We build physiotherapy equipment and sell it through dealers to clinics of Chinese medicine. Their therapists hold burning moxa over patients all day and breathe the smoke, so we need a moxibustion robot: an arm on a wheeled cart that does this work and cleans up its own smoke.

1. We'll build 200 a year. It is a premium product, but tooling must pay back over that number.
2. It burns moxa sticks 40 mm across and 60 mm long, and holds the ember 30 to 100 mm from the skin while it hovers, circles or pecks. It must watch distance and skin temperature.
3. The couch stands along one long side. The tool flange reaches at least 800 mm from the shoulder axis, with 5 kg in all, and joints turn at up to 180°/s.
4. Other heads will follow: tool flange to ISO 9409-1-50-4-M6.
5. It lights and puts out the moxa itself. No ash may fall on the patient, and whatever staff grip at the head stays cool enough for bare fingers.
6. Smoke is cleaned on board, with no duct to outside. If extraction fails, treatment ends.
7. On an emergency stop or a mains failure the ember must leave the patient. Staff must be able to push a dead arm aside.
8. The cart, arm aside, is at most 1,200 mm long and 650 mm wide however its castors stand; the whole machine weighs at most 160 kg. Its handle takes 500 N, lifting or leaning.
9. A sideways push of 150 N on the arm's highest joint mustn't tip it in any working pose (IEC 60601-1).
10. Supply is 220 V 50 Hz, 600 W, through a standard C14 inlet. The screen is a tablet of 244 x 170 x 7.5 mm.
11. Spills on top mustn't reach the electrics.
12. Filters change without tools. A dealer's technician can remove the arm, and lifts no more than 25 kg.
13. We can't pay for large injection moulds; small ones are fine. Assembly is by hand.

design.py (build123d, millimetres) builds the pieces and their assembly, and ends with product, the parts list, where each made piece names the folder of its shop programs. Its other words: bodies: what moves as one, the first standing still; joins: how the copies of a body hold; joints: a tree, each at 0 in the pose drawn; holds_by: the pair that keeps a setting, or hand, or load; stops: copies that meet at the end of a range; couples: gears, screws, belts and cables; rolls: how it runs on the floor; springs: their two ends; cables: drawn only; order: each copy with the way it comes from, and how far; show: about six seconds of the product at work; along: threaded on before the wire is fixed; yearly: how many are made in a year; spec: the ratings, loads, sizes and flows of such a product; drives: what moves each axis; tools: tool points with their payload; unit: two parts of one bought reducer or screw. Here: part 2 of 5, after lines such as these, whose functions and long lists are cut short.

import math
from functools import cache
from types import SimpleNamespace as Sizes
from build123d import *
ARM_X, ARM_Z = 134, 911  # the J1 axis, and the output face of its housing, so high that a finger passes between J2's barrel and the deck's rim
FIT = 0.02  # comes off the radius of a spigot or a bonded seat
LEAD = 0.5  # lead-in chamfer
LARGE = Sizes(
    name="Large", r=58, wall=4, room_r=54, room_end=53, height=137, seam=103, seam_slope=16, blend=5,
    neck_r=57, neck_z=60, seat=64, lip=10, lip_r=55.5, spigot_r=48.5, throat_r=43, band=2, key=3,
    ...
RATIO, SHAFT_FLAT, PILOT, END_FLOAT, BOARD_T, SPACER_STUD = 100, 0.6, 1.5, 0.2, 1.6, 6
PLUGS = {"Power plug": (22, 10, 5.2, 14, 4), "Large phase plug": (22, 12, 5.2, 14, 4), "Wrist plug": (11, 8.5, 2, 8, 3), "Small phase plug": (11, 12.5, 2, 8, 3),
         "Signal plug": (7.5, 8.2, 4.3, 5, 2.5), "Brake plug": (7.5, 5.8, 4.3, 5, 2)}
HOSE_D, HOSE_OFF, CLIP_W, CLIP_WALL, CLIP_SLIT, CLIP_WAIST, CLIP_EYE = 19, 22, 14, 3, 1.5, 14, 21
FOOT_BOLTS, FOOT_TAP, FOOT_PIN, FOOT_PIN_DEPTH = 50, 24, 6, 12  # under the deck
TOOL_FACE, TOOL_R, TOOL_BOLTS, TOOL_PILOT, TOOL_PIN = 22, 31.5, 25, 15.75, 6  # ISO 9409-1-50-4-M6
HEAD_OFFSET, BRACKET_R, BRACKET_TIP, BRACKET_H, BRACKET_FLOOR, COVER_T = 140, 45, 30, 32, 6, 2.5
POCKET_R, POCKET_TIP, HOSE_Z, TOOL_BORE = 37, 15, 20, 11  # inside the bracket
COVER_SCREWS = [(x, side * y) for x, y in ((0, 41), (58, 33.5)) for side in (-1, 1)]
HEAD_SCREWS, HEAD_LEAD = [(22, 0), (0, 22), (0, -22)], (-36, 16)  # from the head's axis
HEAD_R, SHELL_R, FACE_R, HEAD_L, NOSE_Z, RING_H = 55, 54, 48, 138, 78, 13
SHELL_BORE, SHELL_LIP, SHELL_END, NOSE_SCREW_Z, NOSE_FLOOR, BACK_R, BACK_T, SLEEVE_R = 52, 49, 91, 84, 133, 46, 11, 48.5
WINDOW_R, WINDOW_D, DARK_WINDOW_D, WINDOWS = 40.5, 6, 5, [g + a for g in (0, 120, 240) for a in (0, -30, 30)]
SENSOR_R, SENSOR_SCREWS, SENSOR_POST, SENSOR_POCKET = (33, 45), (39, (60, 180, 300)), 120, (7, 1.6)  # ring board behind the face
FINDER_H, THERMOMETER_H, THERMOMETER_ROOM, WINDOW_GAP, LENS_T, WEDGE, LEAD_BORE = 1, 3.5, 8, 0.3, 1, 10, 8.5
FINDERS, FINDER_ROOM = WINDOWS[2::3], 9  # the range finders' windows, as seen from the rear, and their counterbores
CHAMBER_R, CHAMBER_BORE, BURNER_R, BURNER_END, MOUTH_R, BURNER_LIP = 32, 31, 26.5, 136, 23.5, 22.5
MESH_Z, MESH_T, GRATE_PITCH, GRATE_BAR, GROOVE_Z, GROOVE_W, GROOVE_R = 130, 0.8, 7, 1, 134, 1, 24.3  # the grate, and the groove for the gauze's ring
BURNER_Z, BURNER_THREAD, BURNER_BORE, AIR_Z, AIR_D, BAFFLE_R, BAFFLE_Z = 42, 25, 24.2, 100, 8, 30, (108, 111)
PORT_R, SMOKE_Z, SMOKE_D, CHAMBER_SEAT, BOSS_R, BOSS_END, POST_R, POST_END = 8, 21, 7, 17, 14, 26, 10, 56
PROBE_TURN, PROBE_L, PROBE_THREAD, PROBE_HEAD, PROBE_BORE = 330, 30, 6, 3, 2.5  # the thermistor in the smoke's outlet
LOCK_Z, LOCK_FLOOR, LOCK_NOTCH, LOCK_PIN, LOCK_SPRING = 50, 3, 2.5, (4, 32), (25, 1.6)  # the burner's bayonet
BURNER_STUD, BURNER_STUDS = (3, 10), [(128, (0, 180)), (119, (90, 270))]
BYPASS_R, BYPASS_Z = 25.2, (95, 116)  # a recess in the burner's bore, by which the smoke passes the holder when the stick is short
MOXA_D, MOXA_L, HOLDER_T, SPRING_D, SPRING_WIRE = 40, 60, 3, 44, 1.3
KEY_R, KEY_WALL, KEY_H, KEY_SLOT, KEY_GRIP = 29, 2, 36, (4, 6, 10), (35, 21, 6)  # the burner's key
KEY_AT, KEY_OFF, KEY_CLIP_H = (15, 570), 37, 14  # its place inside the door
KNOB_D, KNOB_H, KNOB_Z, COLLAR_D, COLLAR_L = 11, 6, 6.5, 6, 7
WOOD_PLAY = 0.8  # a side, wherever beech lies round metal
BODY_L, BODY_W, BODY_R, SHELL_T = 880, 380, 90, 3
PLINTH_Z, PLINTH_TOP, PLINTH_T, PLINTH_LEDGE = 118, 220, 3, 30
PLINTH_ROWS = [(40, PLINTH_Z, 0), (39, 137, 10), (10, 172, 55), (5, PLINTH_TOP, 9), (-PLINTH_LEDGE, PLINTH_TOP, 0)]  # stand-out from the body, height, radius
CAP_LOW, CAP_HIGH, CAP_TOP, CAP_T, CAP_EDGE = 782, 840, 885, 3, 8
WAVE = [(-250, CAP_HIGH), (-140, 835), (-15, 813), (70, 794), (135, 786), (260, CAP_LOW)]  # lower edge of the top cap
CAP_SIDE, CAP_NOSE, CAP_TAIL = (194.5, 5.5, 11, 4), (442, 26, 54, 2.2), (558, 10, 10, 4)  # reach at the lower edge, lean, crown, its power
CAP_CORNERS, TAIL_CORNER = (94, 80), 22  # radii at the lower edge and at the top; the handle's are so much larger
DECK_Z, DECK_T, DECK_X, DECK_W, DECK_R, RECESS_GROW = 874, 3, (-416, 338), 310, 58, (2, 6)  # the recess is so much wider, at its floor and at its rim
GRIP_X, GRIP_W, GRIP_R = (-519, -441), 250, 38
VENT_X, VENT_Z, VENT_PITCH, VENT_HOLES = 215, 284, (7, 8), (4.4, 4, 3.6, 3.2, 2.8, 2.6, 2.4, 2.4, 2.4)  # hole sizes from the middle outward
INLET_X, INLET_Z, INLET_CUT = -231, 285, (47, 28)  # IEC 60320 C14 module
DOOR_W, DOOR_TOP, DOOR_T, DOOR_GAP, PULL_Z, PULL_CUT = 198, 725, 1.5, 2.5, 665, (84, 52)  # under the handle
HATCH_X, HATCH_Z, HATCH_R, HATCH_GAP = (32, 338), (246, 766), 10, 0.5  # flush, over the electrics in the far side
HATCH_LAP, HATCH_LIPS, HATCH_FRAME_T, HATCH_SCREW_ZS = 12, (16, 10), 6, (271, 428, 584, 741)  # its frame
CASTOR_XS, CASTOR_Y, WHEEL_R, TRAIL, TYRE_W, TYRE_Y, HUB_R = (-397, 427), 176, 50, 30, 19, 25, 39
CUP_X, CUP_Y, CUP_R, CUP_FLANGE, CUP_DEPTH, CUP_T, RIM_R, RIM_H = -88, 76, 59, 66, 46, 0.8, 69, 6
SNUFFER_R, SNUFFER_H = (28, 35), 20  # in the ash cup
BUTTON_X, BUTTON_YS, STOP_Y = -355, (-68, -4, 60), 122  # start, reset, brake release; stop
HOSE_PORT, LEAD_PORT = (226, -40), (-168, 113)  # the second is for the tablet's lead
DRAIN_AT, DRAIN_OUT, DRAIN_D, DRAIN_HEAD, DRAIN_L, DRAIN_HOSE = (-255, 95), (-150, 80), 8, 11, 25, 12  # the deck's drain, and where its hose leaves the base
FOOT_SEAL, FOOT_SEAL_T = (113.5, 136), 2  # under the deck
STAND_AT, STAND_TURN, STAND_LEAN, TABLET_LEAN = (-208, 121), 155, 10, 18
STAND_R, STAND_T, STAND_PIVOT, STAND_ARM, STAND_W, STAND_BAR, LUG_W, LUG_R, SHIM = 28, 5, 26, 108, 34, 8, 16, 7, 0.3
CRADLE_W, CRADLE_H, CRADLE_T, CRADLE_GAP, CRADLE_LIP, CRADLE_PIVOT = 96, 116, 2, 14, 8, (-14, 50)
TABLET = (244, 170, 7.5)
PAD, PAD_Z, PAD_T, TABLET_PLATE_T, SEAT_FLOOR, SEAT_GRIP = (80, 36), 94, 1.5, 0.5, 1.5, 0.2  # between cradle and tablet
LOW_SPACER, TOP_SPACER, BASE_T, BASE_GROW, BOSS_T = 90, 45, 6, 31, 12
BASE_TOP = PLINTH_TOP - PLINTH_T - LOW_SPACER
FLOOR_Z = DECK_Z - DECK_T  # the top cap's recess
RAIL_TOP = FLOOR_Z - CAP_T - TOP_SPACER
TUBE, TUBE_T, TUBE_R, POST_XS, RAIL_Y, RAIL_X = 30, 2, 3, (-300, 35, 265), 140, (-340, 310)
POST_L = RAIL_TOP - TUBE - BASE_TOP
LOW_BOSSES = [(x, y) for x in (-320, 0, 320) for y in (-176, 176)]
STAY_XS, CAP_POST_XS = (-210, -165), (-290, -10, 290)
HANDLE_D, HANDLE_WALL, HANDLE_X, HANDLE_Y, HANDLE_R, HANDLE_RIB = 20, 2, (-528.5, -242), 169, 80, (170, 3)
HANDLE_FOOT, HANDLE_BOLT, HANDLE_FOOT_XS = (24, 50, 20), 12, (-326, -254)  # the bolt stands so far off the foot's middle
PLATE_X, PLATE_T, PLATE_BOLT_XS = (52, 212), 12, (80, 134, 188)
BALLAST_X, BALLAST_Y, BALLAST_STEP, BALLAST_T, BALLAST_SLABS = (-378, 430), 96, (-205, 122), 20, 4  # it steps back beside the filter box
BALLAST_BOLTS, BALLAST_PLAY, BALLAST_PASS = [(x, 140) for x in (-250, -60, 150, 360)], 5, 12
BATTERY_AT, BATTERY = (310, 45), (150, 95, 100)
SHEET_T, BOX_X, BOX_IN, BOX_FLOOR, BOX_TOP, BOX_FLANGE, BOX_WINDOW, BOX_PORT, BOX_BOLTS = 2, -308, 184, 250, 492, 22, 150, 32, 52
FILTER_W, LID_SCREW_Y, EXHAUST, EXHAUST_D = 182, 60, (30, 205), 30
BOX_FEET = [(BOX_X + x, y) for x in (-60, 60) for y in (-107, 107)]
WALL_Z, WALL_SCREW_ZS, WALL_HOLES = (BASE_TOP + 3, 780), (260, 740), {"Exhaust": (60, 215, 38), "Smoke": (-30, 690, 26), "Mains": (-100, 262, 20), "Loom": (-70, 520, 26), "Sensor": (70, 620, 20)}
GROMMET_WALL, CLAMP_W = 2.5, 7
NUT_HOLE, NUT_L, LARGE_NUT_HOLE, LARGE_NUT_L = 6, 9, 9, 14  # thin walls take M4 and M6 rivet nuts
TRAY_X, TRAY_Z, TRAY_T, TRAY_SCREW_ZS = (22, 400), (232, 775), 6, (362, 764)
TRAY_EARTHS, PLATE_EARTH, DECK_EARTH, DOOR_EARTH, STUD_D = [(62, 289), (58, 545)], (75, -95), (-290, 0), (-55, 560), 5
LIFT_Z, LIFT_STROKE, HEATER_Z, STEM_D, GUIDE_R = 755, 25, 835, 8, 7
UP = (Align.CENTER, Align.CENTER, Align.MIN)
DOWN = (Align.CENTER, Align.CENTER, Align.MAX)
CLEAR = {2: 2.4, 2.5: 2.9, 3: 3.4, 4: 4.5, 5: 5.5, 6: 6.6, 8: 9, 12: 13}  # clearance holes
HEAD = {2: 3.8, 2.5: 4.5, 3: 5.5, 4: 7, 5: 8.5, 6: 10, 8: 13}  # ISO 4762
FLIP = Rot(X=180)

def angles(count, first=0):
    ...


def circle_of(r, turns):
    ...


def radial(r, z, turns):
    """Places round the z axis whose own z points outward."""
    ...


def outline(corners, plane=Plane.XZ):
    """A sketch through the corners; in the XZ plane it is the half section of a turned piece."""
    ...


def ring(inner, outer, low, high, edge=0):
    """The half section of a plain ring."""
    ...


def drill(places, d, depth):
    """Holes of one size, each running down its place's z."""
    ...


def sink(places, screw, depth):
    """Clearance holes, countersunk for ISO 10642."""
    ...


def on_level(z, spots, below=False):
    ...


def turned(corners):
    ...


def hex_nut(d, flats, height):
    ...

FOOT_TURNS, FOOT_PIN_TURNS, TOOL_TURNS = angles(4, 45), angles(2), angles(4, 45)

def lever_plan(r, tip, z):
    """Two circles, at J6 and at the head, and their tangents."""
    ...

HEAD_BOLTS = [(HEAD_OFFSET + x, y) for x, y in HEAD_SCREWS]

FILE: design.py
BARB_CLAMP = HEAD_OFFSET - 22
HOSE_GATE = Pos(-BRACKET_R, 0, HOSE_Z) * Rot(Y=-90)
COVER_SLOT = (HEAD_OFFSET - 27, HEAD_OFFSET, 22)  # from, to, width
PILOT_H, HEAD_SINK = 3, (7.5, 4.5)  # the head's screws lie sunk in the bracket's back


def make_head_bracket():
    with BuildPart() as piece:
        extrude(lever_plan(BRACKET_R, BRACKET_TIP, 0), BRACKET_H)
        Cylinder(TOOL_PILOT - FIT, PILOT_H, align=DOWN)
        extrude(lever_plan(POCKET_R, POCKET_TIP, BRACKET_FLOOR), BRACKET_H, mode=Mode.SUBTRACT)
        drill([Pos(Z=BRACKET_FLOOR)], 2 * TOOL_BORE, BRACKET_FLOOR + PILOT_H)
        drill(on_level(BRACKET_FLOOR, circle_of(TOOL_BOLTS, TOOL_TURNS)), CLEAR[6], BRACKET_FLOOR)
        drill(on_level(BRACKET_FLOOR, [(TOOL_BOLTS, 0)]), TOOL_PIN + 0.05, BRACKET_FLOOR)
        drill(on_level(BRACKET_H, HEAD_BOLTS), CLEAR[4], BRACKET_H)
        drill(on_level(0, HEAD_BOLTS, below=True), *HEAD_SINK)
        drill(on_level(BRACKET_H, COVER_SCREWS), 2, 9)
        drill([HOSE_GATE], HOSE_D + 1, 12)
    return piece.part


def make_bracket_cover():
    with BuildPart() as piece:
        extrude(lever_plan(BRACKET_R, BRACKET_TIP, 0), COVER_T)
        with BuildSketch(), Locations((sum(COVER_SLOT[:2]) / 2, 0)):
            SlotCenterToCenter(COVER_SLOT[1] - COVER_SLOT[0], COVER_SLOT[2])
        extrude(amount=COVER_T, mode=Mode.SUBTRACT)
        drill(on_level(COVER_T, HEAD_BOLTS), CLEAR[4], COVER_T)
        drill(on_level(COVER_T, [(HEAD_OFFSET + HEAD_LEAD[0], HEAD_LEAD[1])]), LEAD_BORE, COVER_T)
        sink(on_level(COVER_T, COVER_SCREWS), 2, COVER_T)
    return piece.part


KNOB_TURNS, SMOKE_TURNS, AIR_TURNS, NOSE_TURNS = (90, 270), angles(4, 45), angles(8), angles(6, 30)
PORT_DEPTH, PORT_THREAD, RELIEF, SPRING_PILOT, FEED_STOP = 24, 12, 2.5, SPRING_D / 2 - SPRING_WIRE + 0.02, LOCK_Z + 12
*CHAMBER_SCREWS, PROBE_AT = radial(CHAMBER_R, CHAMBER_SEAT - 2.5, [*angles(3, 15), PROBE_TURN])
LOCK_PIN_AT = radial(LOCK_PIN[1] / 2, LOCK_Z + LOCK_PIN[0] / 2, [90])[0]


def back_outline():
    """The head's rear cover: the seat for the chamber, the boss with the smoke ports, and the post on which the burner locks."""
    seat = CHAMBER_BORE - 0.3  # the tube's bore is left raw
    return [(0, 0), (BACK_R - 0.05, 0, LEAD), (BACK_R - 0.05, BACK_T, LEAD), (seat, BACK_T), (seat, CHAMBER_SEAT, LEAD), (BOSS_R, CHAMBER_SEAT),
            (BOSS_R, BOSS_END), (POST_R, BOSS_END), (POST_R, POST_END, 1), (0, POST_END)]


def make_head_back():
    with BuildPart() as piece:
        revolve(outline(back_outline()), Axis.Z)
        drill([FLIP], 2 * PORT_R, PORT_THREAD + 2)
        drill([FLIP], 2 * PORT_R - 1.5, PORT_DEPTH)
        drill(radial(BOSS_R, SMOKE_Z, SMOKE_TURNS), SMOKE_D, BOSS_R - 5)
        drill(on_level(0, HEAD_SCREWS, below=True), 4, 13)
        drill(on_level(BACK_T, [HEAD_LEAD]), LEAD_BORE, BACK_T)
        drill(on_level(BACK_T, circle_of(*SENSOR_SCREWS)), 3, 9)
        drill(radial(BACK_R, KNOB_Z, KNOB_TURNS), 4, 12)
        drill([*CHAMBER_SCREWS, PROBE_AT], 3, 9)
        drill([PROBE_AT], PROBE_BORE, CHAMBER_R - PORT_R + 2)
        drill([LOCK_PIN_AT], *LOCK_PIN)
    return piece.part


def make_lead_bush():
    """Slit, it is laid round the sensor lead once its plug has passed head back and cover"""
    return turned(ring(1.3, LEAD_BORE / 2 - 0.05, -COVER_T - 1, BACK_T + 1))


def make_smoke_elbow():
    """M16 x 1.5 swivel elbow; its barb is turned toward J6."""
    z = HOSE_Z - BRACKET_H - COVER_T
    with BuildPart() as piece:
        Cylinder(PORT_R, PORT_THREAD - 2, align=UP)
        Cylinder(10, 10 - z, align=DOWN)
        with Locations(Pos(Z=z) * Rot(Y=-90)):
            Cylinder(7.5, 34, align=UP)
            Cylinder(6, 34, align=UP, mode=Mode.SUBTRACT)
        drill([Pos(Z=PORT_THREAD)], 12.4, PORT_THREAD - z + 7)
    return piece.part


def rear_ring_outline():
    """Trim only: it floats round the shell's sleeve and the knobs' collars."""
    return [(SLEEVE_R + WOOD_PLAY, 0), (HEAD_R, 0, -1.5), (HEAD_R, RING_H), (SLEEVE_R + WOOD_PLAY, RING_H, LEAD)]


def make_rear_ring():
    with BuildPart() as piece:
        revolve(outline(rear_ring_outline()), Axis.Z)
        drill(radial(HEAD_R, KNOB_Z, KNOB_TURNS), COLLAR_D + 0.5, HEAD_R - BACK_R)
    return piece.part


def knob_outline():
    return [(0, 0), (KNOB_D / 2, 0), (KNOB_D / 2, KNOB_H, -1.5), (0, KNOB_H)]


def make_head_knob():
    with BuildPart() as piece:
        revolve(outline(knob_outline()), Axis.Z)
        drill([FLIP], 4.1, KNOB_H - 2)
    return piece.part


SHELL_NECK, SHELL_ROOM = BACK_R + 0.1, (RING_H + 3, NOSE_Z - 3)


def head_shell_outline():
    """Its sleeve slides on the head back, where the two knobs pin it."""
    return [(SHELL_NECK, 0, LEAD), (SLEEVE_R, 0), (SLEEVE_R, RING_H), (SHELL_R, RING_H), (SHELL_R, NOSE_Z), (SHELL_LIP, NOSE_Z), (SHELL_LIP, SHELL_END, LEAD), (SHELL_NECK, SHELL_END)]


def make_head_shell():
    with BuildPart() as piece:
        revolve(outline(head_shell_outline()), Axis.Z)
        revolve(outline(ring(0, SHELL_BORE, *SHELL_ROOM)), Axis.Z, mode=Mode.SUBTRACT)
        drill(radial(SHELL_LIP, NOSE_SCREW_Z, NOSE_TURNS), 2, SHELL_LIP - BACK_R + 1)
        drill(radial(SLEEVE_R, KNOB_Z, KNOB_TURNS), CLEAR[4], SLEEVE_R - BACK_R + 1)
    return piece.part


NOSE_SEAT = HEAD_R - 0.2  # the heads of its six screws
SENSOR_Z = BACK_T + SENSOR_POST + BOARD_T  # the board's face
WINDOW_HOLES = [(spot, WINDOW_D if k else DARK_WINDOW_D) for k, spot in enumerate(circle_of(WINDOW_R, WINDOWS))]
THERMOMETER_SINK = SENSOR_Z + THERMOMETER_H + WINDOW_GAP - NOSE_FLOOR
FINDER_SINK = SENSOR_Z + FINDER_H + WINDOW_GAP - NOSE_FLOOR


def nose_outline():
    seat, room = SHELL_LIP + WOOD_PLAY, SENSOR_R[1] + WOOD_PLAY
    return [(seat, NOSE_Z, LEAD), (HEAD_R, NOSE_Z), (HEAD_R, NOSE_Z + 9), (FACE_R, HEAD_L, -1.5), (CHAMBER_R + WOOD_PLAY, HEAD_L), (CHAMBER_R + WOOD_PLAY, NOSE_FLOOR, LEAD),
            (room, NOSE_FLOOR), (room, SHELL_END + 0.5), (seat, SHELL_END + 0.5)]


def make_head_nose():
    """The thermometer and the range finders stand free in counterbores, with 1.65 a side or more: hood and board stray by 0.5, and the warm beech moves by 0.8."""
    with BuildPart() as piece:
        revolve(outline(nose_outline()), Axis.Z)
        for spot, d in WINDOW_HOLES:
            drill(on_level(HEAD_L, [spot]), d, HEAD_L - NOSE_FLOOR)
        drill(on_level(NOSE_FLOOR, circle_of(*SENSOR_SCREWS), below=True), *SENSOR_POCKET)
        drill(on_level(NOSE_FLOOR, [WINDOW_HOLES[0][0]], below=True), THERMOMETER_ROOM, THERMOMETER_SINK)
        drill(on_level(NOSE_FLOOR, circle_of(WINDOW_R, [-turn for turn in FINDERS]), below=True), FINDER_ROOM, FINDER_SINK)
        sink(radial(NOSE_SEAT, NOSE_SCREW_Z, NOSE_TURNS), 2, NOSE_SEAT - SHELL_LIP + 1)
    return piece.part


def make_sensor_board():
    with BuildPart() as piece:
        revolve(outline(ring(*SENSOR_R, 0, BOARD_T)), Axis.Z)
        drill(on_level(BOARD_T, circle_of(*SENSOR_SCREWS)), 3.2, BOARD_T)
    return piece.part


def make_skin_thermometer():
    """A TO-46 can with a lens."""
    return turned([(0, 0), (2.7, 0), (2.7, 0.25), (2.35, 0.25), (2.35, THERMOMETER_H, 0.3), (0, THERMOMETER_H)])


def make_sensor_window():
    """A germanium wedge, thick toward the head's axis. It turns the thermometer's view by 34 degrees, so that this crosses the axis 60 mm before the face."""
    with BuildPart() as piece:
        Cylinder(DARK_WINDOW_D / 2 - 0.05, 2 * LENS_T, align=UP)
        split(bisect_by=Plane((0, 0, LENS_T), z_dir=(math.tan(math.radians(WEDGE)), 0, 1)), keep=Keep.BOTTOM)
    return piece.part


def upright_plug(name):
    """A top-entry socket with its plug in it."""
    length, width, *_ = PLUGS[name]
    with BuildPart() as piece:
        Box(4.2, width, 4.2, align=UP)
        Box(4.2, width - 2, length, align=UP)
    return piece.part


def make_smoke_probe():
    """A thermistor in a sheath, whose tip stands in the head back's outlet, where all the smoke passes"""
    with BuildPart() as piece:
        with BuildSketch():
            RegularPolygon(2.5, 6, major_radius=False)
        extrude(amount=PROBE_HEAD)
        revolve(outline([(0, -PROBE_L), (0.8, -PROBE_L, 0.3), (0.8, -PROBE_THREAD), (1.5, -PROBE_THREAD, 0.3), (1.5, 0), (0, 0)]), Axis.Z)
    return piece.part


def make_smoke_chamber():
    with BuildPart() as piece:
        revolve(outline(ring(CHAMBER_BORE, CHAMBER_R, BACK_T, HEAD_L)), Axis.Z)
        drill([*CHAMBER_SCREWS, PROBE_AT], CLEAR[3], CHAMBER_R - CHAMBER_BORE + 1)
    return piece.part


THREAD_END = LOCK_Z + 3
STUD_PLACES = [p for z, turns in BURNER_STUDS for p in radial(CHAMBER_BORE - 0.4, z, turns)]
GAUZE_Z = GROOVE_Z - MESH_T


def burner_outline():
    """The grate lies behind the lip and the gauze before it. The baffle throttles the way round the burner, so that about half of the air is drawn through its mouth."""
    low, high = BAFFLE_Z
    return [(BURNER_THREAD, BURNER_Z), (BURNER_R, BURNER_Z), (BURNER_R, low), (BAFFLE_R, low, LEAD), (BAFFLE_R, high, LEAD), (BURNER_R, high), (BURNER_R, BURNER_END, LEAD),
            (MOUTH_R, BURNER_END, 0.3), (MOUTH_R, GAUZE_Z), (BURNER_LIP, GAUZE_Z), (BURNER_LIP, MESH_Z + MESH_T), (BURNER_BORE, MESH_Z + MESH_T),
            (BURNER_BORE, THREAD_END), (BURNER_THREAD, THREAD_END)]


def make_burner():
    """Four studs centre it in the chamber, and the stick in it; the key hooks on the front two, and the rear two stop the holder.

    No ash is kept before the ember: 1.1 l of air a second rise through the gauze at 1 m/s, sweep the 3 mm behind it at up to 3 m/s, and carry the flakes,
    which sink at 0.5 m/s, past the stick and through the air holes to the trap. Every five minutes the arm shakes out what is left over the ash cup, with the blower stopped.
    """
    with BuildPart() as piece:
        revolve(outline(burner_outline()), Axis.Z)
        revolve(outline(ring(0, GROOVE_R, GROOVE_Z, GROOVE_Z + GROOVE_W)), Axis.Z, mode=Mode.SUBTRACT)
        revolve(outline(ring(0, BYPASS_R, *BYPASS_Z)), Axis.Z, mode=Mode.SUBTRACT)
        drill(radial(BURNER_R, AIR_Z, AIR_TURNS), AIR_D, 4)
        drill(STUD_PLACES, *BURNER_STUD)
    return piece.part


def grate(r, opening):
    """Thin bars in a rim, 86 % open."""
    with BuildSketch() as slots:
        with GridLocations(GRATE_PITCH, 1, 2 * round(opening / GRATE_PITCH) + 1, 1):
            Rectangle(GRATE_PITCH - GRATE_BAR, 2 * r)
        Circle(opening, mode=Mode.INTERSECT)
        fillet(slots.vertices().filter_by(lambda v: abs(v.Y) > 1), 0.5)
    with BuildPart() as piece:
        Cylinder(r, MESH_T, align=UP)
        extrude(slots.sketch, MESH_T, mode=Mode.SUBTRACT)
    return piece.part


def make_ash_mesh():
    """The glowing end of the stick bears on it, so that nothing presses ash through the gauze"""
    return grate(BURNER_BORE - 0.2, BURNER_LIP)


def make_ember_gauze():
    """Woven, with openings of 1 mm and 64 % open; with the grate it passes 55 % of the glow."""
    return turned(ring(0, MOUTH_R - 0.2, 0, MESH_T))


def make_gauze_ring():
    """A flat snap ring, prised out to change the gauze."""
    with BuildPart() as piece:
        revolve(outline(ring(BURNER_LIP, GROOVE_R, 0, GROOVE_W - 0.1)), Axis.Z)
        Box(BURNER_R, 6, GROOVE_W, align=(Align.MAX, Align.CENTER, Align.MIN), mode=Mode.SUBTRACT)
    return piece.part


KEYHOLE, NOTCH = (LOCK_PIN[1] - 1, LOCK_PIN[0] + 1), (LOCK_PIN[1], LOCK_PIN[0] + 0.2)  # between their centres, and across
LOCK_STOP = Pos(-(NOTCH[1] + BURNER_STUD[0]) / 2 - 1, LOCK_PIN[1] / 2 - 1, LOCK_Z + LOCK_NOTCH)
CAP_GRIP, CAP_WEB, STOP_DEPTH = BURNER_Z - 8, BURNER_Z - 3, 5


def burner_cap_outline():
    """It shuts the burner by hand (M50 x 1.5). The feed spring's end coil is sprung onto its pilot, and the other onto the holder's."""
    relief, well, pocket, floor = BURNER_THREAD - 1.2, LOCK_PIN[1] / 2 + 2.5, LOCK_SPRING[0] / 2 + 0.5, LOCK_Z + LOCK_NOTCH
    return [(BURNER_R - 2.5, CAP_GRIP), (BURNER_R, CAP_GRIP, LEAD), (BURNER_R, BURNER_Z), (relief, BURNER_Z), (relief, BURNER_Z + RELIEF), (BURNER_THREAD, BURNER_Z + RELIEF),
            (BURNER_THREAD, LOCK_Z, 1), (SPRING_PILOT, LOCK_Z), (SPRING_PILOT, LOCK_Z + 2), (SPRING_PILOT - 0.5, LOCK_Z + 3), (SPRING_PILOT - 0.5, FEED_STOP), (well, FEED_STOP),
            (well, floor), (POST_R + 0.1, floor), (POST_R + 0.1, LOCK_Z - LOCK_FLOOR, LEAD), (pocket, LOCK_Z - LOCK_FLOOR), (pocket, CAP_WEB, LEAD), (BURNER_R - 2.5, CAP_WEB)]

def make_burner_cap():
    """A bayonet: its keyhole passes the cross pin on the post, and at the stop, a quarter turn on, the lock spring snaps the notch over the pin.

    The notch's square flanks stand higher than the pin's axis, so no torque opens it until the burner is pushed in by 2.5 mm, with 25 N.
    """
    with BuildPart() as piece:
        revolve(outline(burner_cap_outline()), Axis.Z)
        with BuildSketch(Plane.XY.offset(CAP_WEB)):
            SlotCenterToCenter(*KEYHOLE)
        extrude(amount=LOCK_Z + LOCK_NOTCH - CAP_WEB, mode=Mode.SUBTRACT)
        with BuildSketch(Plane.XY.offset(LOCK_Z)):
            SlotCenterToCenter(*NOTCH, rotation=90)
        extrude(amount=LOCK_NOTCH, mode=Mode.SUBTRACT)
        drill([LOCK_STOP], BURNER_STUD[0], STOP_DEPTH)
    return piece.part


LOCK_SPRING_L = LOCK_Z - LOCK_FLOOR - BOSS_END


def make_lock_spring():
    outer, wire = LOCK_SPRING
    return turned(ring(outer / 2 - wire, outer / 2, 0, LOCK_SPRING_L))


HOLDER_Z = MESH_Z - MOXA_L - HOLDER_T
SPRING_L, HOLDER_PILOT = HOLDER_Z - LOCK_Z, 3
FEED_TRAVEL = HOLDER_Z - HOLDER_PILOT - FEED_STOP


def holder_outline():
    """The spiked piston behind the moxa; the spring's end coil grips the pilot on its back."""
    return [(0, -HOLDER_PILOT), (SPRING_PILOT, -HOLDER_PILOT, LEAD), (SPRING_PILOT, 0), (BURNER_BORE - 0.2, 0), (BURNER_BORE - 0.2, HOLDER_T), (2.5, HOLDER_T), (2.5, HOLDER_T + 6), (0.5, HOLDER_T + 11), (0, HOLDER_T + 11)]


def make_moxa_holder():
    return turned(holder_outline())


def make_feed_spring():
    return turned(ring(SPRING_D / 2 - SPRING_WIRE, SPRING_D / 2, 0, SPRING_L))


def make_moxa_stick():
    return turned([(2.5, 0), (MOXA_D / 2, 0), (MOXA_D / 2, MOXA_L), (0, MOXA_L), (0, 11), (0.5, 11), (2.5, 6)])


def make_burner_key():
    """It slides between burner and chamber; its two T slots push the burner in, turn it and draw it out."""
    width, depth, across = KEY_SLOT
    with BuildPart() as piece:
        revolve(outline(ring(KEY_R - KEY_WALL, KEY_R, 0, KEY_H)), Axis.Z)
        with BuildSketch(Plane.YZ):
            Rectangle(width, 2 * depth)
            with Locations((0, depth)):
                SlotCenterToCenter(across, width)
        extrude(amount=KEY_R, both=True, mode=Mode.SUBTRACT)
    return piece.part


def make_key_grip():
    """The key's cool handle."""
    r, height, top = KEY_GRIP
    return turned([(KEY_R + 0.05, 0, LEAD), (r + 0.5, 0), (r, height, -1), (0, height), (0, height - top), (KEY_R + 0.05, height - top)])


def make_key_clip():
    """It holds the key inside the door, which lies toward -x"""
    with BuildPart() as piece:
        with BuildSketch():
            Circle(KEY_R + 2)
            Rectangle(KEY_OFF, 10, align=(Align.MAX, Align.CENTER))
            with Locations((-KEY_OFF, 0)):
                Rectangle(2, 40, align=(Align.MIN, Align.CENTER))
            Circle(KEY_R, mode=Mode.SUBTRACT)
            Rectangle(KEY_OFF, 2 * KEY_R - 8, align=(Align.MIN, Align.CENTER), mode=Mode.SUBTRACT)
        extrude(amount=-KEY_CLIP_H)
    return piece.part


def make_snuffer():
    """A collar that is bonded to the ash cup's floor, centred by its flange. The arm presses the smoke chamber's rim on it, which shuts the air off the moxa"""
    (inner, outer), flange = SNUFFER_R, CUP_R - CUP_T - CUP_BEND
    return turned([(inner, 0), (flange, 0), (flange, 2, -1), (outer + 0.5, 2, -2), (outer, SNUFFER_H, -0.5), (inner, SNUFFER_H)])


# ---------------------------------------------------------------- Covers of the cart


def body_plan(grow=0, z=0):
    with BuildSketch(Plane.XY.offset(z)) as plan:
        RectangleRounded(BODY_L + 2 * grow, BODY_W + 2 * grow, BODY_R + grow)
    return plan.sketch


def slab(x, width, r, z, grow=0):
    """A rounded rectangle from x[0] to x[1]."""
    with BuildSketch(Plane.XY.offset(z)) as plan, Locations((sum(x) / 2, 0)):
        RectangleRounded(x[1] - x[0] + 2 * grow, width + 2 * grow, r + grow)
    return plan.sketch


def plinth_corners(inset=0):
    """The plinth's profile, or its inner face: every run moves in by inset, and the radii follow."""
    spots = [Vector(x, z) for x, z, _ in PLINTH_ROWS]
    runs = [(b - a).normalized() for a, b in zip(spots, spots[1:])]
    corners = []
    for spot, (_, _, r), a, b in zip(spots, PLINTH_ROWS, runs[:1] + runs, runs + runs[-1:]):
        moved = spot + Vector(-a.Y - b.Y, a.X + b.X) * (inset / (1 + a.dot(b)))
        corners.append((moved.X, moved.Y if r else spot.Y - inset * (spot.X < 0), -(r - math.copysign(inset, a.cross(b).Z)) if r else 0))
    return corners


def round_the_body(corners):
    """Sweeps a profile (stand-out, height) round the body's plan."""
    with BuildPart() as band:
        sweep(outline(corners, Plane((0, BODY_W / 2, 0), x_dir=(0, 1, 0), z_dir=(1, 0, 0))), body_plan().wire())
    return band.part


def make_plinth():
    with BuildPart() as piece:
        add(round_the_body(plinth_corners() + plinth_corners(PLINTH_T)[::-1]))
        drill(on_level(PLINTH_TOP, LOW_BOSSES), CLEAR[4], PLINTH_T)
    return piece.part


def cap_reach(profile, z, inset=0):
    """How far a wall of the top cap reaches at height z, and its slope there."""
    reach, lean, crown, power = profile
    rise = CAP_TOP - CAP_LOW
    u = (z - CAP_LOW) / rise
    slope = (lean + crown * power * max(u + inset / 4 / rise, 0) ** (power - 1)) / rise
    return reach - lean * u - crown * max(u, 0) ** power - inset * math.hypot(1, slope), slope


def cap_section(z, inset):
    (side, side_slope), shrink = cap_reach(CAP_SIDE, z, inset), (CAP_CORNERS[0] - CAP_CORNERS[1]) / (CAP_TOP - CAP_LOW)
    ends = []
    for way, profile in ((1, CAP_NOSE), (-1, CAP_TAIL)):
        reach, slope = cap_reach(profile, z, inset)
        diagonal = (slope + side_slope) / math.sqrt(2) - (math.sqrt(2) - 1) * shrink
        less = ((math.hypot(1, slope) + math.hypot(1, side_slope)) / math.sqrt(2) - math.hypot(1, diagonal)) / (math.sqrt(2) - 1)
        r = CAP_CORNERS[0] + TAIL_CORNER * (way < 0) - shrink * (z - CAP_LOW) - inset * less
        ends += [(way * reach, -way * side, -r), (way * reach, way * side, -r)]
    return outline(ends, Plane.XY.offset(z))


def cap_form(inset=0, low=CAP_LOW - 10):
    """The top cap as a solid, or with inset the form inside it: crowned skirt, recess for the deck, pocket of the handle."""
    top, floor, edge = CAP_TOP - inset, DECK_Z - DECK_T - inset, CAP_EDGE - inset
    with BuildPart() as form:
        loft([cap_section(low + (top - low) * k / 7, inset) for k in range(8)])
        loft([slab(DECK_X, DECK_W, DECK_R, floor, RECESS_GROW[0] + inset * 0.8), slab(DECK_X, DECK_W, DECK_R, top, RECESS_GROW[1] + inset * 0.8)], mode=Mode.SUBTRACT)
        loft([slab(GRIP_X, GRIP_W, GRIP_R, CAP_HIGH - 8 - inset, inset * 0.85 - 9), slab(GRIP_X, GRIP_W, GRIP_R, top, inset * 0.85)], mode=Mode.SUBTRACT)
        fillet(form.faces().filter_by(Plane.XY).sort_by(Axis.Z)[-1].edges(), edge)
    return form.part


def wave(drop=0):
    """The top cap's lower edge, seen from the side."""
    return Edge.make_spline([(x, z - drop) for x, z in WAVE], tangents=[(1, 0), (1, 0)])


def under_wave(drop=0):
    """All that lies below the top cap's lower edge."""
    with BuildSketch(Plane.XZ) as side:
        with BuildLine():
            add(wave(drop))
            Polyline((WAVE[-1][0], CAP_LOW - drop), (BODY_L, CAP_LOW - drop), (BODY_L, 0), (-BODY_L, 0), (-BODY_L, CAP_HIGH - drop), (WAVE[0][0], CAP_HIGH - drop))
        make_face()
    return side.sketch


CAP_POSTS = [(x, y) for x in CAP_POST_XS for y in (-RAIL_Y, RAIL_Y)]
STAND = Pos(*STAND_AT, DECK_Z) * Rot(Z=STAND_TURN)
STAND_SCREWS, TABLET_LEAD, LEAD_HOLE, HOSE_HOLE = [(x, 0) for x in (-20, 20)], 3, 12, HOSE_D + 2 * GROMMET_WALL


def deck_holes():
    """Where something passes the deck: its middle, the hole in the deck, and the wider one in the top cap below."""
    return [((ARM_X, 0), 2 * LARGE.r, FOOT_SEAL[1] + 4), (DRAIN_AT, DRAIN_D, 18), (HOSE_PORT, HOSE_HOLE, HOSE_HOLE + 6), ((BUTTON_X, STOP_Y), 22.3, 34), (LEAD_PORT, LEAD_HOLE, 18), (DECK_EARTH, STUD_D, 36),
            *[((CUP_X, y), 2 * (CUP_R + CUP_BEND), 2 * (CUP_R + CUP_BEND) + 4) for y in (-CUP_Y, CUP_Y)], *[((BUTTON_X, y), 19.3, 30) for y in BUTTON_YS],
            *[(tuple((STAND * Pos(*spot)).position)[:2], CLEAR[3], 12) for spot in STAND_SCREWS]]


def make_top_cap():
    with BuildPart() as piece:
        add(cap_form())
        add(cap_form(CAP_T, CAP_LOW - 12), mode=Mode.SUBTRACT)
        extrude(under_wave(), BODY_W, both=True, mode=Mode.SUBTRACT)
        for spot, _, d in deck_holes():
            drill(on_level(DECK_Z, [spot]), d, 10)
        drill(on_level(DECK_Z, CAP_POSTS), CLEAR[4], 10)
    return piece.part


def vent_holes():
    """(x, z, diameter) of a vent patch: staggered columns whose holes shrink toward the ends."""
    across, up = VENT_PITCH
    columns = range(1 - len(VENT_HOLES), len(VENT_HOLES))
    return [(VENT_X + c * across, VENT_Z + (row - 3 + c % 2 / 2) * up, VENT_HOLES[abs(c)]) for c in columns for row in range(7 - c % 2)]


SHELL_DROP, SHELL_SEAM, INLET_SCREWS = 0.5, 0.2, (-29.5, 29.5)
INLET = Pos(INLET_X, -BODY_W / 2, INLET_Z) * Rot(X=90)
HATCH_MID, HATCH_SIZE = [sum(span) / 2 for span in (HATCH_X, HATCH_Z)], [b - a for a, b in (HATCH_X, HATCH_Z)]
HATCH = Plane((HATCH_MID[0], BODY_W / 2 - SHELL_T, HATCH_MID[1]), x_dir=(-1, 0, 0), z_dir=(0, 1, 0))


def make_shell():
    """One sheet, bent hot round four corners; its ends meet above the door."""
    with BuildPart() as piece:
        extrude(body_plan(0, PLINTH_TOP), CAP_HIGH - PLINTH_TOP)
        extrude(body_plan(-SHELL_T, PLINTH_TOP), CAP_HIGH - PLINTH_TOP, mode=Mode.SUBTRACT)
        extrude(under_wave(SHELL_DROP), BODY_W, both=True, mode=Mode.INTERSECT)
        with Locations((-BODY_L / 2, 0, 0)):
            Box(4 * SHELL_T, DOOR_W, DOOR_TOP, align=UP, mode=Mode.SUBTRACT)
            Box(4 * SHELL_T, SHELL_SEAM, CAP_TOP, align=UP, mode=Mode.SUBTRACT)
        with Locations((INLET_X, -BODY_W / 2, INLET_Z)):
            Box(INLET_CUT[0], 4 * SHELL_T, INLET_CUT[1], mode=Mode.SUBTRACT)
        drill([INLET * Pos(x, 0, 1) for x in INLET_SCREWS], CLEAR[3], 2 * SHELL_T)
        with BuildSketch(Plane.XZ):
            for d in set(VENT_HOLES):
                with Locations(*[(x, z) for x, z, size in vent_holes() if size == d]):
                    Circle(d / 2)
        extrude(amount=BODY_W, mode=Mode.SUBTRACT)
        with BuildSketch(HATCH):
            RectangleRounded(*HATCH_SIZE, HATCH_R)
        extrude(amount=SHELL_T, mode=Mode.SUBTRACT)
    return piece.part


def on_hatch(x, z):
    return HATCH_MID[0] - x, z - HATCH_MID[1]


HATCH_SCREWS = [on_hatch(x, z) for x in (HATCH_X[0] + HATCH_LIPS[0] / 2, HATCH_X[1] - HATCH_LIPS[0] / 2) for z in HATCH_SCREW_ZS]


def make_hatch():
    """It carries the far vent."""
    with BuildPart() as piece:
        add(plate([v - 2 * HATCH_GAP for v in HATCH_SIZE], SHELL_T, HATCH_R - HATCH_GAP, [(*on_hatch(x, z), d) for x, z, d in vent_holes()]))
        sink(on_level(SHELL_T, HATCH_SCREWS), 3, SHELL_T)
    return piece.part


def make_hatch_frame():
    with BuildPart() as piece:
        add(plate([v + 2 * HATCH_LAP for v in HATCH_SIZE], HATCH_FRAME_T, HATCH_R, [(*spot, 3) for spot in HATCH_SCREWS]))
        with BuildSketch():
            RectangleRounded(*[v - 2 * lip for v, lip in zip(HATCH_SIZE, HATCH_LIPS)], HATCH_R)
        extrude(amount=HATCH_FRAME_T, mode=Mode.SUBTRACT)
    return piece.part


def make_castor_fork():
    """Swivelling body with its grooved crown and two ribbed pedals, for brake and direction lock; the stem is at the origin and the wheels trail along x."""
    pedal = [(36, 26), (46, 26), (51, 68), (73, 71, -2), (73, 78, -3), (36, 76)]
    with BuildPart() as piece:
        extrude(outline([(-12, 100), (TRAIL - 30, 26, -10), (TRAIL + 38, 22, -4), (TRAIL + 42, 74, -10), (TRAIL + 16, 98, -25), (TRAIL + 12, 116, -4), (-12, 116)]), 15, both=True)
        for low, high, grow in ((101, 105, -3), (105, 108, -6), (108, 116, 0)):
            extrude(slab((-20, TRAIL + 14), 50, 20, low, grow), high - low)
        for side in (-1, 1):
            extrude(outline([(TRAIL + side * x, *rest) for x, *rest in pedal]), 14, both=True)
            with Locations(*[(TRAIL + side * x, 0, 76.5) for x in (56, 61, 66)]):
                Box(2, 24, 2, align=UP)
        drill([Pos(Z=116)], 16.1, 18)
        drill([Pos(TRAIL, 20, WHEEL_R) * Rot(X=-90)], 10.1, 40)
    return piece.part


def make_castor_wheels():
    """Both wheel discs on their axle, about z; each has a raised rim round its domed cap."""
    inner, outer = TYRE_Y - TYRE_W / 2, TYRE_Y + TYRE_W / 2
    half = [(5, inner), (HUB_R, inner), (HUB_R, outer + 0.8, -1), (HUB_R - 3, outer + 0.8), (HUB_R - 3.5, outer - 0.5), (0, outer + 1.5)]
    return turned([(r, -z, *edge) for r, z, *edge in half[::-1]] + half)


def make_castor_tyre():
    return turned([(HUB_R, -TYRE_W / 2), (WHEEL_R, -TYRE_W / 2, -7), (WHEEL_R, TYRE_W / 2, -7), (HUB_R, TYRE_W / 2)])


def make_castor_stem():
    top = BASE_TOP - BASE_T
    return turned([(0, 98), (8, 98), (8, 116.05), (17, 116.05), (17, top), (6, top), (6, top + 22, 1), (0, top + 22)])


def make_deck():
    with BuildPart() as piece:
        extrude(slab(DECK_X, DECK_W, DECK_R, 0), DECK_T)
        for spot, d, _ in deck_holes():
            drill(on_level(DECK_T, [spot]), d, DECK_T)
        sink(on_level(DECK_T, CAP_POSTS), 4, DECK_T)  # flush screws in the deck's colour, set in sealant
        with Locations((*DRAIN_AT, DECK_T)):
            CounterSinkHole(DRAIN_D / 2, DRAIN_HEAD / 2, counter_sink_angle=90)
    return piece.part


def make_deck_sealant():
    """It fills the joint between the deck and the top cap's recess, flush"""
    low, high = RECESS_GROW
    with BuildPart() as piece:
        loft([slab(DECK_X, DECK_W, DECK_R, z, low + (high - low) * z / (CAP_TOP - FLOOR_Z)) for z in (0, DECK_T)])
        extrude(slab(DECK_X, DECK_W, DECK_R, 0), DECK_T, mode=Mode.SUBTRACT)
    return piece.part


def make_foot_seal():
    """Bonded under the deck, its edge is stretched round the arm's foot"""
    return turned(ring(FOOT_SEAL[0] / 2, FOOT_SEAL[1] / 2, 0, FOOT_SEAL_T))


def make_deck_drain():
    """Flush with the deck"""
    r, rim = DRAIN_D / 2 - 0.05, DRAIN_HEAD / 2
    return turned([(r - 1, -DRAIN_L), (r, -DRAIN_L, LEAD), (r, r - rim), (rim, 0), (r - 1, 0)])


SWITCH_SCREW_XS, SWITCH = (CUP_X - 20, CUP_X + 20), (24, 14, 18)


def make_cup_switch():
    """It stands on the rail, 2 mm from the ash cup's wall"""
    with BuildPart() as piece:
        add(plate((50, 10), 2, 3, [(x - CUP_X, 0, CLEAR[4]) for x in SWITCH_SCREW_XS]))
        with Locations((0, CUP_Y + CUP_R + 2 - RAIL_Y)):
            Box(*SWITCH, align=(Align.CENTER, Align.MIN, Align.MIN))
    return piece.part


def boss_plan(reach, hole):
    """A block that is bonded to the shell's inside; y runs inward from there."""
    return [(-20, 0), (20, 0), (10, reach, -4), (-10, reach, -4)], (0, hole)


LOW_BOSS = boss_plan(20, BODY_W / 2 - SHELL_T - LOW_BOSSES[1][1])
TOP_STAY = boss_plan(57, BODY_W / 2 - SHELL_T - RAIL_Y)


def boss(corners, hole):
    with BuildPart() as piece:
        extrude(outline(corners, Plane.XY), BOSS_T)
        drill(on_level(BOSS_T, [hole]), CLEAR[4], BOSS_T)
    return piece.part


def make_shell_boss():
    return boss(*LOW_BOSS)


def make_shell_stay():
    return boss(*TOP_STAY)


def plate(size, thickness, r=0, holes=()):
    """A flat blank about its middle; holes are (x, y, diameter)."""
    with BuildPart() as piece:
        with BuildSketch():
            RectangleRounded(*size, r) if r else Rectangle(*size)
            for x, y, d in holes:
                with Locations((x, y)):
                    Circle(d / 2, mode=Mode.SUBTRACT)
        extrude(amount=thickness)
    return piece.part


def make_seam_strip():
    return plate((60, 100), SHELL_T, 3)


DOOR_Z = (PLINTH_TOP + DOOR_GAP, DOOR_TOP - DOOR_GAP)
DOOR_FLANGE, DOOR_STUD = 14, Location(Plane((0, *DOOR_EARTH), x_dir=(0, 0, 1), z_dir=(1, 0, 0)))
DOOR_SECTION = [(DOOR_FLANGE, DOOR_Z[1]), (0, DOOR_Z[1]), (0, DOOR_Z[0]), (DOOR_FLANGE, DOOR_Z[0])]
HINGE_AT, HINGE_ZS, CATCH_Z = (-BODY_L / 2 - 2, -DOOR_W / 2 + DOOR_GAP / 2), (290, 650), 600


def strip(corners, thickness, radius, plane):
    """The section of a bent sheet: the corners of its outer face, which keeps the sheet on its left."""
    spots = [Vector(*c) for c in corners]
    runs = [(b - a).normalized() for a, b in zip(spots, spots[1:])]
    outer, inner = [], []
    for spot, a, b in zip(spots, runs[:1] + runs, runs + runs[-1:]):
        turn, moved = a.cross(b).Z, spot + Vector(-a.Y - b.Y, a.X + b.X) * (thickness / (1 + a.dot(b)))
        bent = abs(turn) > 1e-6
        outer.append((spot.X, spot.Y, -(radius + thickness * (turn > 0)) * bent))
        inner.append((moved.X, moved.Y, -(radius + thickness * (turn < 0)) * bent))
    return outline(outer + inner[::-1], plane)


def make_door():
    """x runs inward from its outer face; the top and bottom edges are folded in."""
    with BuildPart() as piece:
        extrude(strip(DOOR_SECTION, DOOR_T, DOOR_T, Plane.XZ), DOOR_W / 2 - DOOR_GAP, both=True)
        with Locations((0, 0, PULL_Z)):
            Box(10, *PULL_CUT, mode=Mode.SUBTRACT)
        drill([DOOR_STUD * FLIP], STUD_D, DOOR_T)
    return piece.part


def make_door_pull():
    """A recessed pull that snaps into the door; z points out."""
    w, h = PULL_CUT[0] - 0.2, PULL_CUT[1] - 0.2
    with BuildPart() as piece:
        add(plate((w + 10, h + 10), 1.5, 5))
        Box(w, h, 20, align=DOWN)
        extrude(outline([(-w / 2 - 0.6, -DOOR_T), (w / 2 + 0.6, -DOOR_T), (w / 2, -6), (-w / 2, -6)]), 10, both=True)
        extrude(outline([(-h / 2 + 2, 2), (h / 2 - 16, 2), (h / 2 - 16, -2), (h / 2 - 2, -2), (h / 2 - 2, -18), (-h / 2 + 2, -18, -14)], Plane.YZ), w / 2 - 1.5, both=True, mode=Mode.SUBTRACT)
    return piece.part


def lining(depth, z, height):
    """A layer that lies against the inside of the shell."""
    with BuildPart() as layer:
        extrude(body_plan(-SHELL_T, z), height)
        extrude(body_plan(-SHELL_T - depth, z), height, mode=Mode.SUBTRACT)
    return layer.part


def make_hinge_fixed_leaf():
    x, y = HINGE_AT
    with BuildPart() as piece:
        add(lining(1.5, -25, 50))
        with Locations((x, y - 0.25)):
            Box(30, 22, 50, align=(Align.MIN, Align.MAX, Align.CENTER), mode=Mode.INTERSECT)
        with Locations(*[(x, y - 0.75, z) for z in (-18.5, 18.5)]):
            Box(6, 1, 13, align=(Align.MIN, Align.CENTER, Align.CENTER))
        with Locations(*[(x, y, z) for z in (-18.5, 18.5)]):
            Cylinder(2, 13)
        with Locations((x, y)):
            Cylinder(1, 50)
    return piece.part


def make_hinge_moving_leaf():
    x, y = HINGE_AT
    with BuildPart() as piece:
        with Locations((x, y + 0.75)):
            Box(2 + DOOR_T + 1, 1, 23.8, align=(Align.MIN, Align.CENTER, Align.CENTER))
        with Locations((x + 2 + DOOR_T, y + 0.25)):
            Box(1, 22, 50, align=(Align.MIN, Align.MIN, Align.CENTER))
        with Locations((x, y)):
            Cylinder(2, 23.8)
            Cylinder(1.04, 50, mode=Mode.SUBTRACT)
    return piece.part


def make_door_catch():
    with BuildPart() as piece:
        add(lining(12, -20, 40))
        with Locations((-BODY_L / 2, DOOR_W / 2 - 16)):
            Box(30, 34, 40, align=(Align.MIN, Align.MIN, Align.CENTER), mode=Mode.INTERSECT)
        with Locations((-BODY_L / 2 + DOOR_T, DOOR_W / 2 - 15)):
            Box(4, 11, 30, align=(Align.MIN, Align.MIN, Align.CENTER))
    return piece.part


def make_mains_inlet():
    """Switched and fused IEC 60320 C14 module; z points out of the shell."""
    with BuildPart() as piece:
        extrude(outline([(-36, 0, -5), (-26, -16, -3), (26, -16, -3), (36, 0, -5), (26, 16, -3), (-26, 16, -3)], Plane.XY), 3)
        Box(INLET_CUT[0] - 0.4, INLET_CUT[1] - 0.4, 28, align=DOWN)
        extrude(outline([(4, -12), (16, -12), (21, -7), (21, 7), (16, 12), (4, 12)], Plane.XY.offset(3)), -17, mode=Mode.SUBTRACT)
        with Locations((10, -7, -14), (10, 7, -14), (15, 0, -14)):
            Box(4, 2, 13, align=UP)
        with Locations((-16, 0, 3)):
            Box(11, 20, 6, align=DOWN, mode=Mode.SUBTRACT)
        with Locations((-3.5, 0, 3)):
            Box(9, 24, 0.8, align=UP)
        sink([Pos(x, 0, 3) for x in INLET_SCREWS], 3, 3)
    return piece.part


def make_mains_rocker():
    with BuildPart() as piece:
        extrude(outline([(-10, -3), (10, -3), (10, 4), (0, 4.5), (-10, 7)], Plane.YZ.offset(-16)), 5.5, both=True)
    return piece.part


def make_stop_button():
    return turned([(0, -40), (11, -40), (11, 0), (13, 0), (13, 4), (10, 4), (10, 14), (20, 16), (20, 21, -2), (0, 22)])


def make_deck_button():
    return turned([(0, -30), (9.5, -30), (9.5, 0), (11, 0), (11, 2, 0.8), (8, 2), (8, 3, 0.4), (0, 3)])


def make_stop_button_nut():
    return turned(ring(11, 14.5, 0, 6, 0.5))


def make_deck_button_nut():
    return hex_nut(19, 22, 3)


CUP_BEND = 3


def cup(hole):
    """A deck cup; z = 0 is the deck."""
    with BuildPart() as piece:
        revolve(strip([(hole, -CUP_DEPTH), (CUP_R, -CUP_DEPTH), (CUP_R, 0), (CUP_FLANGE, 0)], CUP_T, CUP_BEND, Plane.XZ), Axis.Z)
    return piece.part


def make_ignition_cup():
    return cup(GUIDE_R + 0.1)


def make_ash_cup():
    return cup(0)


def rim_outline():
    return [(CUP_R - 1, CUP_T), (CUP_FLANGE + 0.2, CUP_T), (CUP_FLANGE + 0.2, 0), (RIM_R, 0), (RIM_R - 0.5, RIM_H, -4), (CUP_R - 0.5, RIM_H, -2)]


def make_cup_rim():
    return turned(rim_outline())


ACROSS = Pos(Y=STAND_W / 2) * Rot(X=-90)  # the head of a hinge screw of the stand


def make_stand_foot():
    with BuildPart() as piece:
        Cylinder(STAND_R, STAND_T, align=UP)
        Box(2 * LUG_R, LUG_W, STAND_PIVOT + LUG_R, align=UP)
        drill([Pos(Z=STAND_PIVOT) * ACROSS], CLEAR[4], STAND_W)
        drill(on_level(STAND_T, STAND_SCREWS), 3, STAND_T)
    return piece.part


def stand_arm_plan():
    """An H: a long fork for the foot and a short one for the cradle. Shims, chosen to fit, fill each fork so that its screw squeezes the lug."""
    w, slot, low, high = STAND_W / 2, LUG_W / 2 + SHIM, -6, STAND_ARM + 6
    half = [(slot, low), (w, low, -2), (w, high, -2), (slot, high), (slot, STAND_ARM - 14, -2)]
    return [(slot, 84, -4), *half, *[(-x, *rest) for x, *rest in half[::-1]], (-slot, 84, -4)]


def make_stand_arm():
    with BuildPart() as piece:
        extrude(outline(stand_arm_plan(), Plane.YZ), STAND_BAR / 2, both=True)
        drill([Pos(Z=z) * ACROSS for z in (0, STAND_ARM)], CLEAR[4], STAND_W)
    return piece.part


CRADLE_SCREWS = [(0, CRADLE_PIVOT[1] + z) for z in (8, 20)]


def cradle_lug_plan():
    x, z = CRADLE_PIVOT
    return [(-CRADLE_T, z - 6), (-CRADLE_T, z + 26), (x, z + 26, -4), (x - 6, z + 4, -4), (x - 6, z - 6, -4)]


def make_cradle_lug():
    with BuildPart() as piece:
        extrude(outline(cradle_lug_plan()), LUG_W / 2, both=True)
        drill([Pos(CRADLE_PIVOT[0], 0, CRADLE_PIVOT[1]) * ACROSS], CLEAR[4], STAND_W)
        drill([Pos(-CRADLE_T, y, z) * Rot(Y=90) for y, z in CRADLE_SCREWS], 3, 9)
    return piece.part


CRADLE_SECTION, CRADLE_R = [(-CRADLE_T, CRADLE_H), (-CRADLE_T, -CRADLE_T), (CRADLE_GAP + CRADLE_T, -CRADLE_T), (CRADLE_GAP + CRADLE_T, CRADLE_LIP)], 12


def make_cradle():
    """x is the way the screen faces; the tablet stands in the fold."""
    t = CRADLE_T
    with BuildPart() as piece:
        extrude(strip(CRADLE_SECTION, t, t, Plane.XZ), CRADLE_W / 2, both=True)
        fillet(piece.edges().filter_by(Axis.X).group_by(Axis.Z)[-1], CRADLE_R)
        sink([Pos(0, y, z) * Rot(Y=90) for y, z in CRADLE_SCREWS], 3, t)
    return piece.part


TABLET_AT = Pos(PAD_T + TABLET_PLATE_T, 0, SEAT_FLOOR)


def make_tablet_seat():
    """A silicone channel in the cradle's fold, which grips the tablet's lower edge"""
    back, front = TABLET_AT.position.X + SEAT_GRIP, TABLET_AT.position.X + TABLET[2] - SEAT_GRIP
    with BuildPart() as piece:
        extrude(outline([(0, 0, -CRADLE_T), (CRADLE_GAP, 0, -CRADLE_T), (CRADLE_GAP, CRADLE_LIP), (front, CRADLE_LIP, 1), (front, SEAT_FLOOR), (back, SEAT_FLOOR),
                         (back, CRADLE_LIP, 1), (0, CRADLE_LIP)]), CRADLE_W / 2 - 3, both=True)
    return piece.part


def make_tablet():
    width, height, depth = TABLET
    with BuildPart() as piece:
        with BuildSketch(Plane.YZ), Locations((0, height / 2)):
            RectangleRounded(width, height, 11)
        extrude(amount=depth - 0.7)
        fillet(piece.faces().sort_by(Axis.X)[0].edges(), 3)
        for inset, d in ((12, 7), (23, 3)):
            drill([Pos(0, width / 2 - inset, 12) * Rot(Y=-90)], d, 0.6)
    return piece.part


def make_tablet_glass():
    width, height, depth = TABLET
    with BuildPart() as piece:
        with BuildSketch(Plane.YZ.offset(depth - 0.7)), Locations((0, height / 2)):
            RectangleRounded(width - 1, height - 1, 10.5)
        extrude(amount=0.7)
        drill([Pos(depth, 10 - width / 2, height / 2) * Rot(Y=90)], 10, 0.3)
    return piece.part


# ---------------------------------------------------------------- Frame, smoke unit and electrics

CASTORS = [(x, y) for x in CASTOR_XS for y in (-CASTOR_Y, CASTOR_Y)]
BATTERY_FEET = [(BATTERY_AT[0] + way * (BATTERY[0] / 2 + 6), BATTERY_AT[1]) for way in (-1, 1)]
BASE_TAPS = [(*spot, d) for d, spots in ((4, LOW_BOSSES + BATTERY_FEET), (5, BOX_FEET), (6, BALLAST_BOLTS)) for spot in spots]
BASE_HOLES = [*[(*spot, CLEAR[12]) for spot in CASTORS], (*DRAIN_OUT, DRAIN_HOSE + 0.5)]
BASE_SIZE = (BODY_L + 2 * BASE_GROW, BODY_W + 2 * BASE_GROW)


def make_base_plate():
    return plate(BASE_SIZE, BASE_T, BODY_R + BASE_GROW, BASE_TAPS + BASE_HOLES)


BALLAST_TOP = BASE_TOP + BALLAST_SLABS * BALLAST_T
BALLAST_HOLES = [*[(*spot, CLEAR[6]) for spot in BALLAST_BOLTS], *[(x, y, BALLAST_PASS) for x, y in LOW_BOSSES if y > 0]]


def make_ballast():
    """It follows the shell's plan and is notched round three posts; the plinth's spacers pass through it."""
    (tail, nose), (step_x, step_y), notch = BALLAST_X, BALLAST_STEP, TUBE + 2 * BALLAST_PLAY
    with BuildPart() as piece:
        with BuildSketch() as plan:
            Polygon((tail, step_y), (step_x, step_y), (step_x, BALLAST_Y), (nose, BALLAST_Y), (nose, BODY_W), (tail, BODY_W), align=None)
            RectangleRounded(BODY_L, BODY_W, BODY_R, mode=Mode.INTERSECT)
            with Locations(*[(x, RAIL_Y + notch / 2) for x in POST_XS]):
                Rectangle(notch, RAIL_Y, align=(Align.CENTER, Align.MAX), mode=Mode.SUBTRACT)
            fillet(plan.vertices().filter_by(lambda v: abs(v.Y - BODY_W / 2) > 1), BALLAST_PLAY)
        extrude(amount=BALLAST_T)
        for x, y, d in BALLAST_HOLES:
            drill([Pos(x, y, BALLAST_T)], d, BALLAST_T)
    return piece.part


HANDLE_Z = RAIL_TOP + HANDLE_FOOT[2] + HANDLE_D / 2
HANDLE_BOLTS = [(x, y) for y in (-RAIL_Y, RAIL_Y) for x in HANDLE_FOOT_XS]

def make_handle_bar():
    """A steel bow inside the top cap's grip, which takes the hand's load to the rails."""
    tail, end = HANDLE_X
    with BuildPart() as piece:
        with BuildLine() as path:
            FilletPolyline((end, -HANDLE_Y), (tail, -HANDLE_Y), (tail, HANDLE_Y), (end, HANDLE_Y), radius=HANDLE_R)
        with BuildSketch(Plane.YZ.offset(end)), Locations((-HANDLE_Y, 0)):
            Circle(HANDLE_D / 2)
            Circle(HANDLE_D / 2 - HANDLE_WALL, mode=Mode.SUBTRACT)
        sweep(path=path.wire())
    return piece.part


def make_handle_foot():
    return plate(HANDLE_FOOT[:2], HANDLE_FOOT[2], 3, [(0, -HANDLE_BOLT, CLEAR[6])])


RIB_H = CAP_TOP - CAP_T - 0.3 - HANDLE_Z - HANDLE_D / 2


def make_handle_rib():
    """It stands on the bow, under the grip's crown."""
    return plate((HANDLE_RIB[0], RIB_H), HANDLE_RIB[1], 2)


def square_tube(length, holes=()):
    """Along z from 0; a hole is (place on the face, diameter)."""
    with BuildPart() as piece:
        with BuildSketch():
            RectangleRounded(TUBE, TUBE, TUBE_R)
            RectangleRounded(TUBE - 2 * TUBE_T, TUBE - 2 * TUBE_T, TUBE_R - TUBE_T, mode=Mode.SUBTRACT)
        extrude(amount=length)
        for place, d in holes:
            drill([place], d, TUBE_T + 1)
    return piece.part


def wall_holes(turn, zs, d=NUT_HOLE):
    """Holes in one wall of a tube, for rivet nuts unless their size is given."""
    return [(radial(TUBE / 2, z, [turn])[0], d) for z in zs]


SILENCER_ZS, LIFT_SCREW_XS = (VENT_Z - 22, VENT_Z + 22), (CUP_X - 15, CUP_X + 15)
# All posts are drilled alike: the face at 180 takes the partition, that at 90 the tray or the silencer.
POST_HOLES = wall_holes(180, [z - BASE_TOP for z in WALL_SCREW_ZS]) + wall_holes(90, [z - BASE_TOP for z in TRAY_SCREW_ZS + SILENCER_ZS])
# A rail lies along its z, with its x upward and its y toward the cart's -y.
# The arm plate's screws go in through its lower wall, and bear on the upper one.
RAIL_HOLES = (wall_holes(0, [x - RAIL_X[0] for x in STAY_XS + CAP_POST_XS + SWITCH_SCREW_XS]) + wall_holes(270, [x - RAIL_X[0] for x in LIFT_SCREW_XS])
              + wall_holes(0, [x - RAIL_X[0] for x in HANDLE_FOOT_XS], LARGE_NUT_HOLE)
              + [hole for turn, d in ((0, CLEAR[8]), (180, HEAD[8] + 1)) for hole in wall_holes(turn, [x - RAIL_X[0] for x in PLATE_BOLT_XS], d)])


def make_post():
    return square_tube(POST_L, POST_HOLES)


def make_long_rail():
    return square_tube(RAIL_X[1] - RAIL_X[0], RAIL_HOLES)


def make_cross_rail():
    return square_tube(2 * RAIL_Y - TUBE)


PLATE_MID, PLATE_SIZE = sum(PLATE_X) / 2, (PLATE_X[1] - PLATE_X[0], 2 * RAIL_Y + TUBE)
PLATE_BOLTS = [(x, y) for x in PLATE_BOLT_XS for y in (-RAIL_Y, RAIL_Y)]
PLATE_HOLES = [(ARM_X - PLATE_MID, 0, 40), *[(ARM_X - PLATE_MID + x, y, CLEAR[8]) for x, y in circle_of(FOOT_BOLTS, FOOT_TURNS)]]
PLATE_TAPS = [*[(x - PLATE_MID, y, 8) for x, y in PLATE_BOLTS], (PLATE_EARTH[0] - PLATE_MID, PLATE_EARTH[1], 5)]
PLATE_PINS = [(ARM_X - PLATE_MID + x, y, FOOT_PIN) for x, y in circle_of(FOOT_BOLTS, FOOT_PIN_TURNS)]


def make_arm_plate():
    return plate(PLATE_SIZE, PLATE_T, 8, PLATE_HOLES + PLATE_TAPS + PLATE_PINS)


BOX_HALF, BOX_H, BOX_FOOT = BOX_IN / 2, BOX_TOP + SHEET_T - BASE_TOP, 24
SIDE_SECTION = [(0, BOX_H), (0, 0), (BOX_FOOT, 0)]
BACK_SIZE = (BOX_IN + 2 * SHEET_T, BOX_H - 2 * SHEET_T)
BACK_HOLES = [(y, EXHAUST[1] - BASE_TOP - SHEET_T - BOX_H / 2, d) for y, d in ((EXHAUST[0], EXHAUST_D + 6), (-EXHAUST[0], 10))]  # for the blower's hose and lead
